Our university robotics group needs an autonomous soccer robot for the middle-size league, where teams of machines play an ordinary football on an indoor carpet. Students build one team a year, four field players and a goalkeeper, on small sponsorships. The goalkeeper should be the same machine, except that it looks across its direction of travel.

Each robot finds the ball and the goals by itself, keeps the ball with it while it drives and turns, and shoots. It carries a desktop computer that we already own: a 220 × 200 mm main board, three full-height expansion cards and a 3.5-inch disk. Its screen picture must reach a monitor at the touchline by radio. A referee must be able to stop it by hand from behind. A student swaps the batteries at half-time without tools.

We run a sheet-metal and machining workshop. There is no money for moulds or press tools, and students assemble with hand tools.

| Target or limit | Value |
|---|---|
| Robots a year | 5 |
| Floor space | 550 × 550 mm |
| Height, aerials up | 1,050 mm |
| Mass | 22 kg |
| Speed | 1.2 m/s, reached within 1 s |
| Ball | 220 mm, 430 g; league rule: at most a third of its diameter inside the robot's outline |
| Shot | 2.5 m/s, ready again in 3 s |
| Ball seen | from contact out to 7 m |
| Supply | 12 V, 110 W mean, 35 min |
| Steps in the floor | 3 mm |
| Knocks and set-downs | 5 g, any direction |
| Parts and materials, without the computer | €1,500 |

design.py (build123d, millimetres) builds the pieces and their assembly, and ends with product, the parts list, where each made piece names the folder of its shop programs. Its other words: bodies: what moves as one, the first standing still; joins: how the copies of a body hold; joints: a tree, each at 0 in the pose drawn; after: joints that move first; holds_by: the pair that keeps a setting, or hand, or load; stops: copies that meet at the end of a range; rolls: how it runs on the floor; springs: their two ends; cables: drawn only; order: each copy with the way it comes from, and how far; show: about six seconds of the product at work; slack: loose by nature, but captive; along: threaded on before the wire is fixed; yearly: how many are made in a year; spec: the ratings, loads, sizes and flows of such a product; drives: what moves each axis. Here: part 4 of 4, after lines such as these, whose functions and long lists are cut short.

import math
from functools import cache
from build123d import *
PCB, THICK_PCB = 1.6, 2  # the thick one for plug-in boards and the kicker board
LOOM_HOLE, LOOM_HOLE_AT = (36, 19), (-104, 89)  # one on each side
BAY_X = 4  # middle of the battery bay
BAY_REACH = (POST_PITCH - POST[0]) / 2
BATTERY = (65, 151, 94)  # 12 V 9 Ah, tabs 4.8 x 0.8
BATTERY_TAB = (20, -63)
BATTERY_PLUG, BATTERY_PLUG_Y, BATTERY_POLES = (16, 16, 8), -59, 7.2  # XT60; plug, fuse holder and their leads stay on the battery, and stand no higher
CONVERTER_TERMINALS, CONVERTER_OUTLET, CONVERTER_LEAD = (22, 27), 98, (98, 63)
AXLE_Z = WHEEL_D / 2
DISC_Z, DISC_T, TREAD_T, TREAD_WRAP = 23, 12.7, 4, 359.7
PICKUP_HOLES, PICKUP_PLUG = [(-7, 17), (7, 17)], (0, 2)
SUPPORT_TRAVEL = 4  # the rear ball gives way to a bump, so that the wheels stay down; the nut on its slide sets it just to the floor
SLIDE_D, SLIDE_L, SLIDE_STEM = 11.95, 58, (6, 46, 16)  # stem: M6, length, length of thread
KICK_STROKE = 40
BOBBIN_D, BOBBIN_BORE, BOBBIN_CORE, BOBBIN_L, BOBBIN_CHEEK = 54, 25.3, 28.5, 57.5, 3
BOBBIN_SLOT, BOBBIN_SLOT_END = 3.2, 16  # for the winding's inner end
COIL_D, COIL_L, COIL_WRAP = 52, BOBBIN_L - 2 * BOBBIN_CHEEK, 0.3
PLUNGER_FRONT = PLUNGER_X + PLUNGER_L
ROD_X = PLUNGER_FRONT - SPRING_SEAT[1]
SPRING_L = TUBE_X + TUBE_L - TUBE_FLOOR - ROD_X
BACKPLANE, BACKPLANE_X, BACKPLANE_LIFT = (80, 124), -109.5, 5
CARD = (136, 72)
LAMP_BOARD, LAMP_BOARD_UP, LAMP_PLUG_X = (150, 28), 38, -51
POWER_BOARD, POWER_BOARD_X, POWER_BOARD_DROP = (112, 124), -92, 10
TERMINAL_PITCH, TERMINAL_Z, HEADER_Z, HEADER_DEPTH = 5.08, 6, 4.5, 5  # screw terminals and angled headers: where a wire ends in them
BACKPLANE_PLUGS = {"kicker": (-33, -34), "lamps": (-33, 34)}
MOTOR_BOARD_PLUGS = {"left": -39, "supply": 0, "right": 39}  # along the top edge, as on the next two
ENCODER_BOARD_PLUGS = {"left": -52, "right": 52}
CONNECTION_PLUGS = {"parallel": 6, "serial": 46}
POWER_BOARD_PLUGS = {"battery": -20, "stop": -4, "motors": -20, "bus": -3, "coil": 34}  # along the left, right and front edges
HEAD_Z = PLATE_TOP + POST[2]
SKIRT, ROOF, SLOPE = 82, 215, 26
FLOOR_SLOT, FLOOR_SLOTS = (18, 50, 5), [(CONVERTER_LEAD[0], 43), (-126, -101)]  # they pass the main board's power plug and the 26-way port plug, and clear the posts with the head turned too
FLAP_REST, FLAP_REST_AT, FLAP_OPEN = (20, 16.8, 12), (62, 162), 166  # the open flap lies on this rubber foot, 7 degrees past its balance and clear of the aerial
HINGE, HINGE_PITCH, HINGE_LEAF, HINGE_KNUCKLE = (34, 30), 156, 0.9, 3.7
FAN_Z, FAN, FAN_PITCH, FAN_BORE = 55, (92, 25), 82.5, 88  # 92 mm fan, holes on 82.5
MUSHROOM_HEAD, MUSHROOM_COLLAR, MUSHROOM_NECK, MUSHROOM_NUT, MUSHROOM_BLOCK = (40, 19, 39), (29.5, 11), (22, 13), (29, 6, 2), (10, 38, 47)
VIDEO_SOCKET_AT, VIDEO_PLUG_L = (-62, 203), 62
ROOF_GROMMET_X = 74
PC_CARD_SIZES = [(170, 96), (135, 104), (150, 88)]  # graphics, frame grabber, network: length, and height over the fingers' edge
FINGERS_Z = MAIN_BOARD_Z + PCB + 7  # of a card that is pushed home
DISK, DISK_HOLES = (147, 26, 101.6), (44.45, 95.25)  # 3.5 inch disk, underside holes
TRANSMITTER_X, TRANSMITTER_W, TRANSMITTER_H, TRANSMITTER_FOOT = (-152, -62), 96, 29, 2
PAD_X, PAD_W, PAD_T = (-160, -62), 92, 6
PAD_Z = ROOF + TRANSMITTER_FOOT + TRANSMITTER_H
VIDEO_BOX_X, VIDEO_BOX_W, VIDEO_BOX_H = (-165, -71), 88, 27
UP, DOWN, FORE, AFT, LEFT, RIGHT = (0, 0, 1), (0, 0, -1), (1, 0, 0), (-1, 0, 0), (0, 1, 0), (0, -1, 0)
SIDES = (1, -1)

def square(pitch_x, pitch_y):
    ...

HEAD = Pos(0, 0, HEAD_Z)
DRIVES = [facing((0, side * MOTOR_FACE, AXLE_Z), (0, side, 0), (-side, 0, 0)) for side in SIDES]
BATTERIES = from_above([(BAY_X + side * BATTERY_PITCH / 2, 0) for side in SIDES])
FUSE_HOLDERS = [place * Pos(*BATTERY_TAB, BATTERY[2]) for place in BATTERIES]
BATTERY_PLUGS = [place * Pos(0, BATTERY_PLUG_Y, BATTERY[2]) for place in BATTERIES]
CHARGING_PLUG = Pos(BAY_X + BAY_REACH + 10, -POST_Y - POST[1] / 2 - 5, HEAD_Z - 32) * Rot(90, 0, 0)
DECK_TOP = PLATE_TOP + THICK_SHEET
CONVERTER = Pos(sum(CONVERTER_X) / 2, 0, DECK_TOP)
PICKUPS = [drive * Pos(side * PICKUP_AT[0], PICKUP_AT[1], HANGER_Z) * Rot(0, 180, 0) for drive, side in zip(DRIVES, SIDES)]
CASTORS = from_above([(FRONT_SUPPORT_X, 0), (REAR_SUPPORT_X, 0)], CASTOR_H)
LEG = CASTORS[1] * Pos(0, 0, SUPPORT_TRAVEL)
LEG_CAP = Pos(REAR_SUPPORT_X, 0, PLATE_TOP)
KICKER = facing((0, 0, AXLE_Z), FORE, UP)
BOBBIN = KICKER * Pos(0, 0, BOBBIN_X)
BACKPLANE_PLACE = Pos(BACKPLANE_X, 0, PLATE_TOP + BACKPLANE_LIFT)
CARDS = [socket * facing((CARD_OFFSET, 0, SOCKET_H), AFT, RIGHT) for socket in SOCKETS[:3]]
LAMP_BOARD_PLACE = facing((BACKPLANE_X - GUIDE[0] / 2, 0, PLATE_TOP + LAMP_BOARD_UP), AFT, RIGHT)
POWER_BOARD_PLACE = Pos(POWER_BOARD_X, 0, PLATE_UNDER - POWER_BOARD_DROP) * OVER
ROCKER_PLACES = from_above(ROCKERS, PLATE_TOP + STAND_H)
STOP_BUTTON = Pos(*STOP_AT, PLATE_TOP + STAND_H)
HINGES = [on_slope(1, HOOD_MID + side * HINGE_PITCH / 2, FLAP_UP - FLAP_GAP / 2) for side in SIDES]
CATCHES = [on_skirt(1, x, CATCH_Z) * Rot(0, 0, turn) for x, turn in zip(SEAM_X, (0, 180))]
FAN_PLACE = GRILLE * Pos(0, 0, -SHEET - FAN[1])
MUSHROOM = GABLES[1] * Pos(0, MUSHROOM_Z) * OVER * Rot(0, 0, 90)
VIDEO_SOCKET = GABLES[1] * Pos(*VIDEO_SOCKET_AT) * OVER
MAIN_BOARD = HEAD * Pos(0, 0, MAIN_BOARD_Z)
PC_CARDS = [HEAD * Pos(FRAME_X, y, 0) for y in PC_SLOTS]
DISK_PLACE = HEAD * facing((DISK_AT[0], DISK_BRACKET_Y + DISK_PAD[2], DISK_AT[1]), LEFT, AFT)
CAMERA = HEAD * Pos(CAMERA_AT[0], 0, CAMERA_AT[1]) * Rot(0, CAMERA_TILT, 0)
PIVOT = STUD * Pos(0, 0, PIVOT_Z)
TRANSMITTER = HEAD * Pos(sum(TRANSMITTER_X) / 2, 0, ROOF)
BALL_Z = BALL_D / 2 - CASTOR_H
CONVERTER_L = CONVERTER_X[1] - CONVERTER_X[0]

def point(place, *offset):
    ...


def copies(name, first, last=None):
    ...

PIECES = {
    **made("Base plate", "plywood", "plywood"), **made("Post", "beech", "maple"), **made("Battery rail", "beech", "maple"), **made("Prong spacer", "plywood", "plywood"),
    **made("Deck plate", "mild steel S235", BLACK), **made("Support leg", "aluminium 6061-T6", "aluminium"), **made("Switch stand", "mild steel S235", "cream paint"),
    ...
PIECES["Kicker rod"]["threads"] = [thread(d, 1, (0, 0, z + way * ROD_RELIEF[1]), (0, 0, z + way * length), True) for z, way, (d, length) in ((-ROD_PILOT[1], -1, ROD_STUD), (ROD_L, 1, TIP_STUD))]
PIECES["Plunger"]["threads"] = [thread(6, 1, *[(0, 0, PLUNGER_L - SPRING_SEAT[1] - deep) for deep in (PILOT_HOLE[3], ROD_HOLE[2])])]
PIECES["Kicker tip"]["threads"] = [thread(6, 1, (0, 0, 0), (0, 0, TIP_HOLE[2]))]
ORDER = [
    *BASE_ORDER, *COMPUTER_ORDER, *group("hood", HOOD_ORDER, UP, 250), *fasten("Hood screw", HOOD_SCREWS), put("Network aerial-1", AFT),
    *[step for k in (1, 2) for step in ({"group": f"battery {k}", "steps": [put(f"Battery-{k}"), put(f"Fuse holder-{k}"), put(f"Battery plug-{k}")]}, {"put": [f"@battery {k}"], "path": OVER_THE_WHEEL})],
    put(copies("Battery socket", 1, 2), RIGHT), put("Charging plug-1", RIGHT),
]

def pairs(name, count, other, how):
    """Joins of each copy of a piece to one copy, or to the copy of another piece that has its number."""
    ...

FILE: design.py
# Screws in tapped holes of the drives, the leg and the kicker, the castors' stems and the rod's steel-side stud go in with medium thread lock.
JOINS = [
    *pairs("Tread", 2, "Wheel disc", "glue"), *pairs("Bearing inner ring", 2, "Wheel hub", "press"), *pairs("Prong spacer", 2, "Base plate-1", "glue"),
    *pairs("Stand nut", 2, "Switch stand-1", "press"), *pairs("Guard nut", 4, "Kicker guard-1", "press"), *pairs("Hood nut", 8, "Head floor-1", "press"),
    *pairs("Main board standoff", 4, "Head floor-1", "press"), *pairs("Main switch housing", 2, "Switch stand-1", "snap"), ["Port plug-1", "Front gable-1", "snap"],
    *pairs("Slot socket", 4, "Backplane-1", "solder"), *pairs("Kick capacitor", 2, "Kicker board-1", "solder"), *pairs("Board plug", 3, "Slot socket", "press"),
    ["Board plug-1", "Connection board-1", "solder"], ["Board plug-2", "Encoder board-1", "solder"], ["Board plug-3", "Motor board-1", "solder"],
    *pairs("Fuse holder", 2, "Battery", "press"), *pairs("Battery plug", 2, "Battery", "glue"), *pairs("Battery socket", 2, "Battery plug", "press"),
    ["Charging plug-1", "Post-2", "glue"], ["Video plug-1", "Video socket-1", "press"], ["Flap rest-1", "Left cheek-1", "glue"], ["Board rest-1", "Base plate-1", "glue"],
    ["Battery strap-1", "Battery-1", "tie"], ["Battery strap-1", "Battery-2", "tie"], ["Tube circlip-1", "Guide tube-1", "snap"], ["Processor cooler-1", "Main board-1", "glue"], ["Floor liner-1", "Head floor-1", "glue"],
    ["Kick coil-1", "Coil bobbin-1", "linked"], ["Coil wrap-1", "Kick coil-1", "glue"], ["Stroke buffer-1", "Kicker yoke-1", "glue"], ["Return buffer-1", "Kicker rod-1", "glue"],
    ["Mirror gasket-1", "Mirror shell-1", "glue"], ["Mirror glass-1", "Mirror gasket-1", "glue"], ["Mirror bumper-1", "Mirror shell-1", "glue"],
    ["Roof pad-1", "Video transmitter-1", "glue"], ["Video converter-1", "Roof pad-1", "glue"], ["Roof tape-1", "Video converter-1", "glue"], ["Roof tape-1", "Main cover-1", "glue"],
]


def lead(d, colour, *corners, start="frame", bend=4):
    """A cable on the frame along straight runs between corners, which it takes at a radius of bend diameters where there is room."""
    corners = [Vector(*corner) for corner in corners]
    ways = [(b - a).normalized() for a, b in zip(corners, corners[1:])]
    runs = [(b - a).length for a, b in zip(corners, corners[1:])]
    wanted = [0, *[bend * d * math.tan(math.radians(a.get_angle(b)) / 2) for a, b in zip(ways, ways[1:])], 0]
    room = [min(1, (run - 0.5) / max(a + b, 0.1)) for run, a, b in zip(runs, wanted, wanted[1:])]
    through = [(corners[0], ways[0])]
    for k in range(1, len(corners) - 1):
        cut = wanted[k] * min(room[k - 1], room[k])
        through += [(corners[k] - ways[k - 1] * cut, ways[k - 1]), (corners[k] + ways[k] * cut, ways[k])]
    through.append((corners[-1], ways[-1]))
    return {"d": d, "finish": f"{colour} plastic", "through": [["frame" if k else start, [round(v, 2) for v in at], [round(v, 4) for v in way]] for k, (at, way) in enumerate(through)]}


def card_plug(card, along, z=TERMINAL_Z, over=232):
    """The last two corners of a cable that comes down on a plug-in board's top edge."""
    x, y, top = point(CARDS[card], along, CARD[1] - HEADER_DEPTH * (z == HEADER_Z), z)
    return (x, y, over), (x, y, top)


def under_plate(name, side, pole=0):
    """The first three corners of a cable from the kicker board's left (1) or right (-1) edge, up through the plate."""
    x, y, z = point(POWER_BOARD_PLACE, POWER_BOARD_PLUGS[name] + pole * TERMINAL_PITCH / 2, -side * POWER_BOARD[1] / 2, TERMINAL_Z)
    return lambda height: [(x, y, z), (x, side * (LOOM_HOLE_AT[1] - 5), z), (x, side * (LOOM_HOLE_AT[1] - 5), height)]


def base_cables():
    pole_of = lambda k, pole, end: point(BATTERY_PLUGS[k], pole * BATTERY_POLES / 2, end * BATTERY_PLUG[1], BATTERY_PLUG[2] / 2)
    plus, minus = ([pole_of(k, pole, -1) for k in (0, 1)] for pole in SIDES)
    lane = BAY_X - BAY_REACH - 5  # the leads leave on the right and cross behind the rear wall, clear of the batteries' way out
    across = lambda at, y, z: [at, (at[0], -93, at[2]), (at[0] - 18, -93, z), (lane, -93, z), (lane, y, z)]
    drive_in, drive_out, head_in, head_out = (point(ROCKER_PLACES[k], x, 0, -20) for k in (1, 0) for x in (7, -7))
    converter = [point(CONVERTER, 15 - CONVERTER_L / 2, CONVERTER_TERMINALS[0] + 4 * side, CONVERTER_TERMINALS[1]) for side in SIDES]
    charge = [point(CHARGING_PLUG, -26, y, 0) for y in (-5, 0, 5)]
    charged = lambda at: [(at[0], -96, 184), (at[0], -96, at[2]), at]  # the charging leads join in the sockets, behind the fuses
    button = [point(STOP_BUTTON, 2.5 * pole, 0, -23) for pole in SIDES]
    below = lambda at, drop=20: [(at[0], at[1], at[2] - drop), at]
    cables = [
        lead(3, "red", *across(plus[0], 89, 248), (-112, 89, 248), (-112, 108, 222), (-112, 108, 150), (-102, drive_in[1], 150), *below(drive_in, 37)),
        lead(3, "red", *under_plate("battery", 1, -1)(150), (-112, drive_out[1], 150), *below(drive_out, 28)),
        lead(3, "black", *under_plate("battery", 1, 1)(243), *across(minus[0], 84, 243)[::-1]),
        lead(3, "red", *across(plus[1], 89, 233), (-116, 89, 233), (-116, 110, 214), (-116, 110, 140), (-102, head_in[1], 140), *below(head_in, 47)),
        lead(3, "red", *below(head_out, 24)[::-1], (-108, 122, 146), (-106, 94, 146), (-106, 94, 98), (-56, 76, 101), (158, 76, 101), (160, 27, 97), (160, 27, converter[0][2]), converter[0]),
        lead(3, "brown", *across(minus[1], 94, 238), (-101, 94, 238), (-101, 94, 101), (-58, 72, 101), (154, 72, 101), (157, 21, 97), (157, 21, converter[1][2]), converter[1]),
        lead(3, "black", minus[0], (minus[0][0], -87, minus[0][2]), (minus[1][0], -87, minus[1][2]), minus[1]),
        lead(2.5, "white", charge[2], (34, -123, 231), (22, -120, 186), *charged(plus[0]), bend=6),
        lead(2.5, "red", charge[1], (38, -123, 226), (26, -120, 184), *charged(plus[1]), bend=6),
        lead(2.5, "black", charge[0], (42, -123, 221), (30, -120, 182), *charged(minus[0]), bend=6),
        lead(1.6, "blue", *under_plate("stop", 1, 1)(136), (button[0][0], 92, 152), *below(button[0], 26)),
        lead(4, "grey", *under_plate("bus", -1)(236), (BACKPLANE_X + BACKPLANE_PLUGS["kicker"][0], BACKPLANE_PLUGS["kicker"][1], 236), point(BACKPLANE_PLACE, *BACKPLANE_PLUGS["kicker"], PCB + 7)),
        lead(4, "grey", point(BACKPLANE_PLACE, *BACKPLANE_PLUGS["lamps"], PCB + 7),
             *[point(LAMP_BOARD_PLACE, x, 0, PCB - HEADER_Z) for x in (-BACKPLANE_PLUGS["lamps"][1], LAMP_PLUG_X - HEADER_DEPTH)]),
    ]
    # the stop loop goes on from the button on the stand to the emergency stop, and back to the kicker board
    slot_x, terminals = FLOOR_SLOTS[1][0], [point(MUSHROOM, 0, side * (MUSHROOM_BLOCK[1] / 2 - 6), 8 - MUSHROOM_BLOCK[2]) for side in SIDES]
    near, far = sorted(terminals, key=lambda at: at[1])
    to_head = lambda x: [(x, 92, 251), (x, -106, 251), (x, -106, HEAD_Z + 100), (near[0], -60, near[2])]
    cables += [
        lead(1.6, "blue", *below(button[1], 26)[::-1], (slot_x - 3, 92, 158), *to_head(slot_x - 3), near),
        lead(1.6, "blue", *under_plate("stop", 1, -1)(140), (slot_x + 1, 92, 165), *to_head(slot_x + 1), *[(far[0], y, far[2] + up) for y, up in ((-30, 14), (34, 14), (34, 0))], far),
    ]
    for k, place in enumerate(BATTERIES):
        for pole, colour, start in zip(SIDES, ("red", "black"), (point(FUSE_HOLDERS[k], 0, 24, 0), point(place, -BATTERY_TAB[0], BATTERY_TAB[1] + 2.4, BATTERY[2]))):
            x, y, z = pole_of(k, pole, 1)
            cables.append(lead(2.7, colour, (*start[:2], z), (start[0], y + 22, z), (x, y + 22, z), (x, y, z)))
    coil_ends = [point(BOBBIN, 0, BOBBIN_SLOT_END, BOBBIN_CHEEK / 2), point(BOBBIN, 0, COIL_D / 2, COIL_L)]
    for pole, colour, end in zip(SIDES, ("red", "black"), coil_ends):
        x, y, z = point(POWER_BOARD_PLACE, POWER_BOARD[0] / 2, POWER_BOARD_PLUGS["coil"] - pole * TERMINAL_PITCH / 2, THICK_PCB + TERMINAL_Z)
        cables += [
            lead(3, colour, *under_plate("motors", -1, -pole)(228), *card_plug(2, MOTOR_BOARD_PLUGS["supply"] + pole * TERMINAL_PITCH / 2, over=228)),
            lead(3, colour, (x, y, z), (x + 14, y, z), (0, y, z + 3), (40, y, z + 3), (end[0], y - 22, AXLE_Z), end),
        ]
        for side, name in zip(SIDES, ("left", "right")):
            drop, tab = -90 + 1.5 * pole, (13.8 * pole, side * 9, AXLE_Z + 1.9)
            cables.append(lead(2.5, colour, *card_plug(2, MOTOR_BOARD_PLUGS[name] + pole * TERMINAL_PITCH / 2, over=224)[::-1], (drop, side * 90, 224), (drop, side * 90, 94),
                               (-25, side * (74 - 2 * pole), 100), (tab[0], side * 40, 106), (*tab[:2], 106), tab))
    for pickup, side, name in zip(PICKUPS, SIDES, ("left", "right")):
        x, y, z = point(pickup, *PICKUP_PLUG, -6)
        cables.append(lead(3, "black", (x, y, z), (x, y + side * 11, z), (-88, side * 172, z), (-117, side * 92, z), (-117, side * 92, 232), *card_plug(1, ENCODER_BOARD_PLUGS[name], HEADER_Z)))
    return cables


def head_cables():
    power = lambda y: point(MAIN_BOARD, 57, y, 14)
    above = lambda at, rise=20: [at, (at[0], at[1], at[2] + rise)]
    head = lambda *corners: [point(HEAD, *corner) for corner in corners]
    roof = lambda x, y: head((ROOF_GROMMET_X + x, y, ROOF - 40), (ROOF_GROMMET_X + x, y, ROOF + 22))
    card_top = lambda k, x: point(PC_CARDS[k], x, 0, FINGERS_Z + PC_CARD_SIZES[k][1])
    box_z = PAD_Z + PAD_T + 15
    cables = [
        lead(7, "black", *above((*CONVERTER_LEAD, DECK_TOP + CONVERTER_OUTLET), 92), *above(power(52), 30)[::-1]),
        lead(4, "yellow", *above(power(34), 52), *head((94, -20, 104), (94, -89, 101)), point(DISK_PLACE, -DISK[0] / 2, 26, DISK[1] / 2)),
        lead(1, "grey", *above(point(MAIN_BOARD, 84, -50, PCB)), *head((90, -89, 59)), point(DISK_PLACE, -DISK[0] / 2, -16, DISK[1] / 2)),
        *[lead(1.4, colour, *above(point(MAIN_BOARD, 76, 14 + side, PCB), 39), (90, side, HEAD_Z + FAN_Z), point(FAN_PLACE, -side, 0, 0)) for side, colour in zip(SIDES, ("red", "black"))],
        lead(4, "yellow", *above(power(43), 126), *above(card_top(1, 118), 28)[::-1]),
        lead(3, "black", *above(power(64), 70), *roof(2, 3), *head((44, 29, 233), (0, 29, 233), (-30, 24, 233)), point(TRANSMITTER, 45, 24, 18)),
        lead(3, "black", *above(power(70), 70), *roof(-2, 3), *head((44, 29, 239), (0, 29, 252), (-30, 28, box_z), (VIDEO_BOX_X[1], 28, box_z))),
        lead(4, "#8fa3b4", point(CAMERA, -17, -12, 23), *head((82, -14.5, 395), (24, -14.5, 391), (18, -14.5, 341), (62, -14.5, 297)), *roof(0, -2.5)[::-1],
             *above(card_top(1, 110), 24)[::-1], start="camera", bend=6),
        lead(3, "grey", *above(card_top(0, 60), 40), point(VIDEO_SOCKET, 0, 0, -45), point(VIDEO_SOCKET, 0, 0, -10)),
        lead(3, "black", point(VIDEO_SOCKET, 0, 0, VIDEO_PLUG_L), point(VIDEO_SOCKET, 0, 0, VIDEO_PLUG_L + 14),
             *head((-223, -66, 181), (-168, -66, 187), (-178, 24, 195), (-178, 24, box_z), (VIDEO_BOX_X[0], 24, box_z))),
        lead(3, "black", *head((VIDEO_BOX_X[1], 8, box_z), (-34, 8, box_z), (-34, -8, ROOF + 14), (TRANSMITTER_X[1] + 13, -8, ROOF + 14))),
    ]
    # two for the parallel port and one for each serial port, in a loop outside the base
    x, y = FLOOR_SLOTS[1][0] + 2, FLOOR_SLOTS[1][1] - 15
    links = [("#a03018", "parallel", -8, (-104, -42)), ("#6b4a2a", "parallel", 8, (-78, -42)), ("#c8b878", "serial", -3, (-104, -25)), ("#24502a", "serial", 3, (-78, -25))]
    for k, (colour, port, along, header) in enumerate(links):
        dx, dy = square(4, 4)[k]
        bulge, low = -184 - 4 * k, 162 - 4 * k
        cables.append(lead(3.2, colour, *above(point(MAIN_BOARD, *header, 11), 22), (x + dx, y + dy, HEAD_Z + 47), (x + dx, y + dy, 241), (-142, y + dy, 232 + k), (bulge + 12, y + dy, 214 + k),
                           (bulge, y + dy, 188), (bulge + 8, y + dy, low + 6), (-152, y + dy, low - 4), (-126, y + dy, low), (-108, -94 + dy, 186), (-108, -94 + dy, 240),
                           *card_plug(0, CONNECTION_PLUGS[port] + along, HEADER_Z, 240), bend=5))
    return cables


def wheel(k):
    return [*[f"{name}-{k}" for name in ("Motor shaft", "Wheel hub", "Hub set screw", "Wheel disc", "Tread", "Wheel washer", "Bearing inner ring", "Axle circlip")], *copies("Wheel screw", 4 * k - 3, 4 * k)]


WHEELS = {1: "left wheel", 2: "right wheel"}
product = {
    "name": "Middle-size soccer robot",
    "yearly": 5,  # one team
    "pieces": PIECES,
    "bodies": {
        "frame": ["Base plate-1"],
        **{name: wheel(k) for k, name in WHEELS.items()},
        "plunger": ["Plunger-1", "Kicker rod-1", "Kicker tip-1", "Return buffer-1"],
        "rear slide": ["Castor slide-1", "Slide nut-1", "Castor cup-2"],
        "mirror": ["Mirror shell-1", "Mirror gasket-1", "Mirror glass-1", "Mirror bumper-1", *copies("Mirror lug", 1, 2), *copies("Lug rivet", 1, 4), "Pivot bolt-1", "Pivot nut-1"],
        "camera": ["Camera-1", "Camera lens-1"],
        "flap": ["Access flap-1", *copies("Hinge moving leaf", 1, 2), *copies("Hinge rivet", 5, 8)],
        "front catch": ["Flap catch-1"], "rear catch": ["Flap catch-2"],
        "fan": ["Fan rotor-1"], "front ball": ["Castor ball-1"], "rear ball": ["Castor ball-2"],
    },
    "joins": JOINS,
    "joints": [
        *[{"name": name, "type": "hinge", "on": "frame", "moves": name, "at": point(DRIVES[k - 1], 0, 0, DISC_Z + DISC_T / 2), "axis": LEFT} for k, name in WHEELS.items()],
        {"name": "kick", "type": "slide", "on": "frame", "moves": "plunger", "at": point(KICKER, 0, 0, PLUNGER_FRONT), "axis": FORE, "range": [0, KICK_STROKE]},
        {"name": "mirror tilt", "type": "hinge", "on": "frame", "moves": "mirror", "at": point(PIVOT), "axis": LEFT, "range": [-14, 22], "holds_by": ["Mirror lug-1", "Mirror stud-1"]},
        {"name": "camera", "type": "ball", "on": "frame", "moves": "camera", "at": point(CAMERA), "axis": UP, "range": {way: [-6, 6] for way in ("tilt", "lean", "turn")},
         "holds_by": ["Camera-1", "Left cheek-1"]},
        *[{"name": name, "type": "hinge", "on": "frame", "moves": name, "at": point(CATCHES[k]), "axis": LEFT, "holds_by": [f"Catch wave washer-{k + 1}", f"Flap catch-{k + 1}"]}
          for k, name in enumerate(("front catch", "rear catch"))],
        {"name": "flap", "type": "hinge", "on": "frame", "moves": "flap", "at": point(HINGES[0], 0, 0, HINGE_KNUCKLE / 2), "axis": FORE, "range": [0, FLAP_OPEN],
         "after": {"front catch": 90, "rear catch": -90}, "holds_by": "hand"},
        {"name": "fan", "type": "hinge", "on": "frame", "moves": "fan", "at": point(FAN_PLACE), "axis": FORE},
        {"name": "rear slide", "type": "slide", "on": "frame", "moves": "rear slide", "at": point(LEG, 0, 0, SLIDE_L / 2), "axis": UP, "range": [0, SUPPORT_TRAVEL]},
        *[{"name": name, "type": "ball", "on": body, "moves": name, "at": point(cup, 0, 0, BALL_Z), "axis": UP, "slack": True}
          for name, body, cup in zip(("front ball", "rear ball"), ("frame", "rear slide"), CASTORS)],
    ],
    "stops": [
        {"joint": "kick", "at": 0, "between": ["Return buffer-1", "Guide tube-1"]}, {"joint": "kick", "at": KICK_STROKE, "between": ["Plunger-1", "Stroke buffer-1"]},
        {"joint": "rear slide", "at": 0, "between": ["Slide nut-1", "Leg cap-1"]}, {"joint": "rear slide", "at": SUPPORT_TRAVEL, "between": ["Castor cup-2", "Support leg-1"]},
        {"joint": "flap", "at": FLAP_OPEN, "between": ["Access flap-1", "Flap rest-1"]},
    ],
    "springs": [{"copy": "Return spring-1", "from": ["plunger", point(KICKER, 0, 0, ROD_X)], "to": ["frame", point(KICKER, 0, 0, ROD_X + SPRING_L)]},
                {"copy": "Support spring-1", "from": ["rear slide", point(CASTORS[1], 0, 0, SLIDE_L)], "to": ["frame", point(LEG_CAP)]}],
    "drives": [
        *[{"joint": name, "by": [f"Gearbox-{k}", f"Motor shaft-{k}"], "rated": 1.5, "peak": 3, "speed": 1020} for k, name in WHEELS.items()],
        {"joint": "kick", "by": ["Kick coil-1", "Plunger-1"], "rated": 85, "peak": 130, "speed": 2800},  # mean and highest pull, and the speed at the stroke's end, with a ball of 430 g
    ],
    "rolls": {"along": FORE, "wheels": [[name, f"Tread-{k}"] for k, name in WHEELS.items()]},
    # Rails
    #   12 V drives, 20 A: front battery, fuse, keyed plug, outer rocker, kicker board. Its 30 A relay feeds the motor board (7 A at rated torque, 14 A at peak) and the kicker's
    #     charger (2 A, with a fuse of its own), and drops out when either stop button opens or the computer's pulses cease. The same signal blocks both bridges and the kick.
    #   50 V kicker, 30 J, 56 A at the peak of a 26 ms pulse: charging coil and two capacitors on the kicker board, switched to the coil by its MOSFET for 30 ms at most,
    #     full again in 2 s. A lamp on the board bleeds them, and glows while they hold charge.
    #   5 V logic, 0.3 A: 1 A fuse and regulator on the kicker board, by the grey cable to the backplane, its boards, the lamps and the encoder pickups.
    #   12 V head, 8 A: rear battery, fuse, keyed plug, inner rocker, converter, which gives 5 V and 12 V to the main board, disk, fan and roof units.
    #   Both batteries are charged through their fuses, from the three-pole plug on the right front post.
    # Drivers and inputs
    #   wheel motors: one bridge each on the motor board, which holds it to 7 A and so to 3 N m; red and black wires. Encoders: one counter each on the encoder board, black cables.
    #   stop button and emergency stop, in series: blue wires to the relay's coil. Network aerial: screwed on its card's socket. Fan: the main board's header. Camera: one cable for power and video to the frame grabber, which a yellow lead feeds.
    #   parallel and serial ports: the coloured loop to the connection board. Screen output: VGA on six cores from the graphics card through the rear socket to the video converter, then coax to the transmitter.
    "cables": base_cables() + head_cables(),
    "order": ORDER,
    "show": [
        {"move": {"roll": 400}, "seconds": 1.5},
        {"move": {"kick": KICK_STROKE}, "seconds": 0.3}, {"move": {"kick": 0}, "seconds": 0.5},
        {"move": {"roll": 0}, "seconds": 1.5},
        {"move": {"mirror tilt": 12}, "seconds": 0.6}, {"move": {"mirror tilt": 0}, "seconds": 0.6},
        {"move": {"roll": 250}, "seconds": 0.8}, {"move": {"kick": KICK_STROKE}, "seconds": 0.3}, {"move": {"kick": 0}, "seconds": 0.5},
    ],
    "spec": {"grams": 18800, "volts": 12, "watts": 110, "run_hours": 0.75},
}
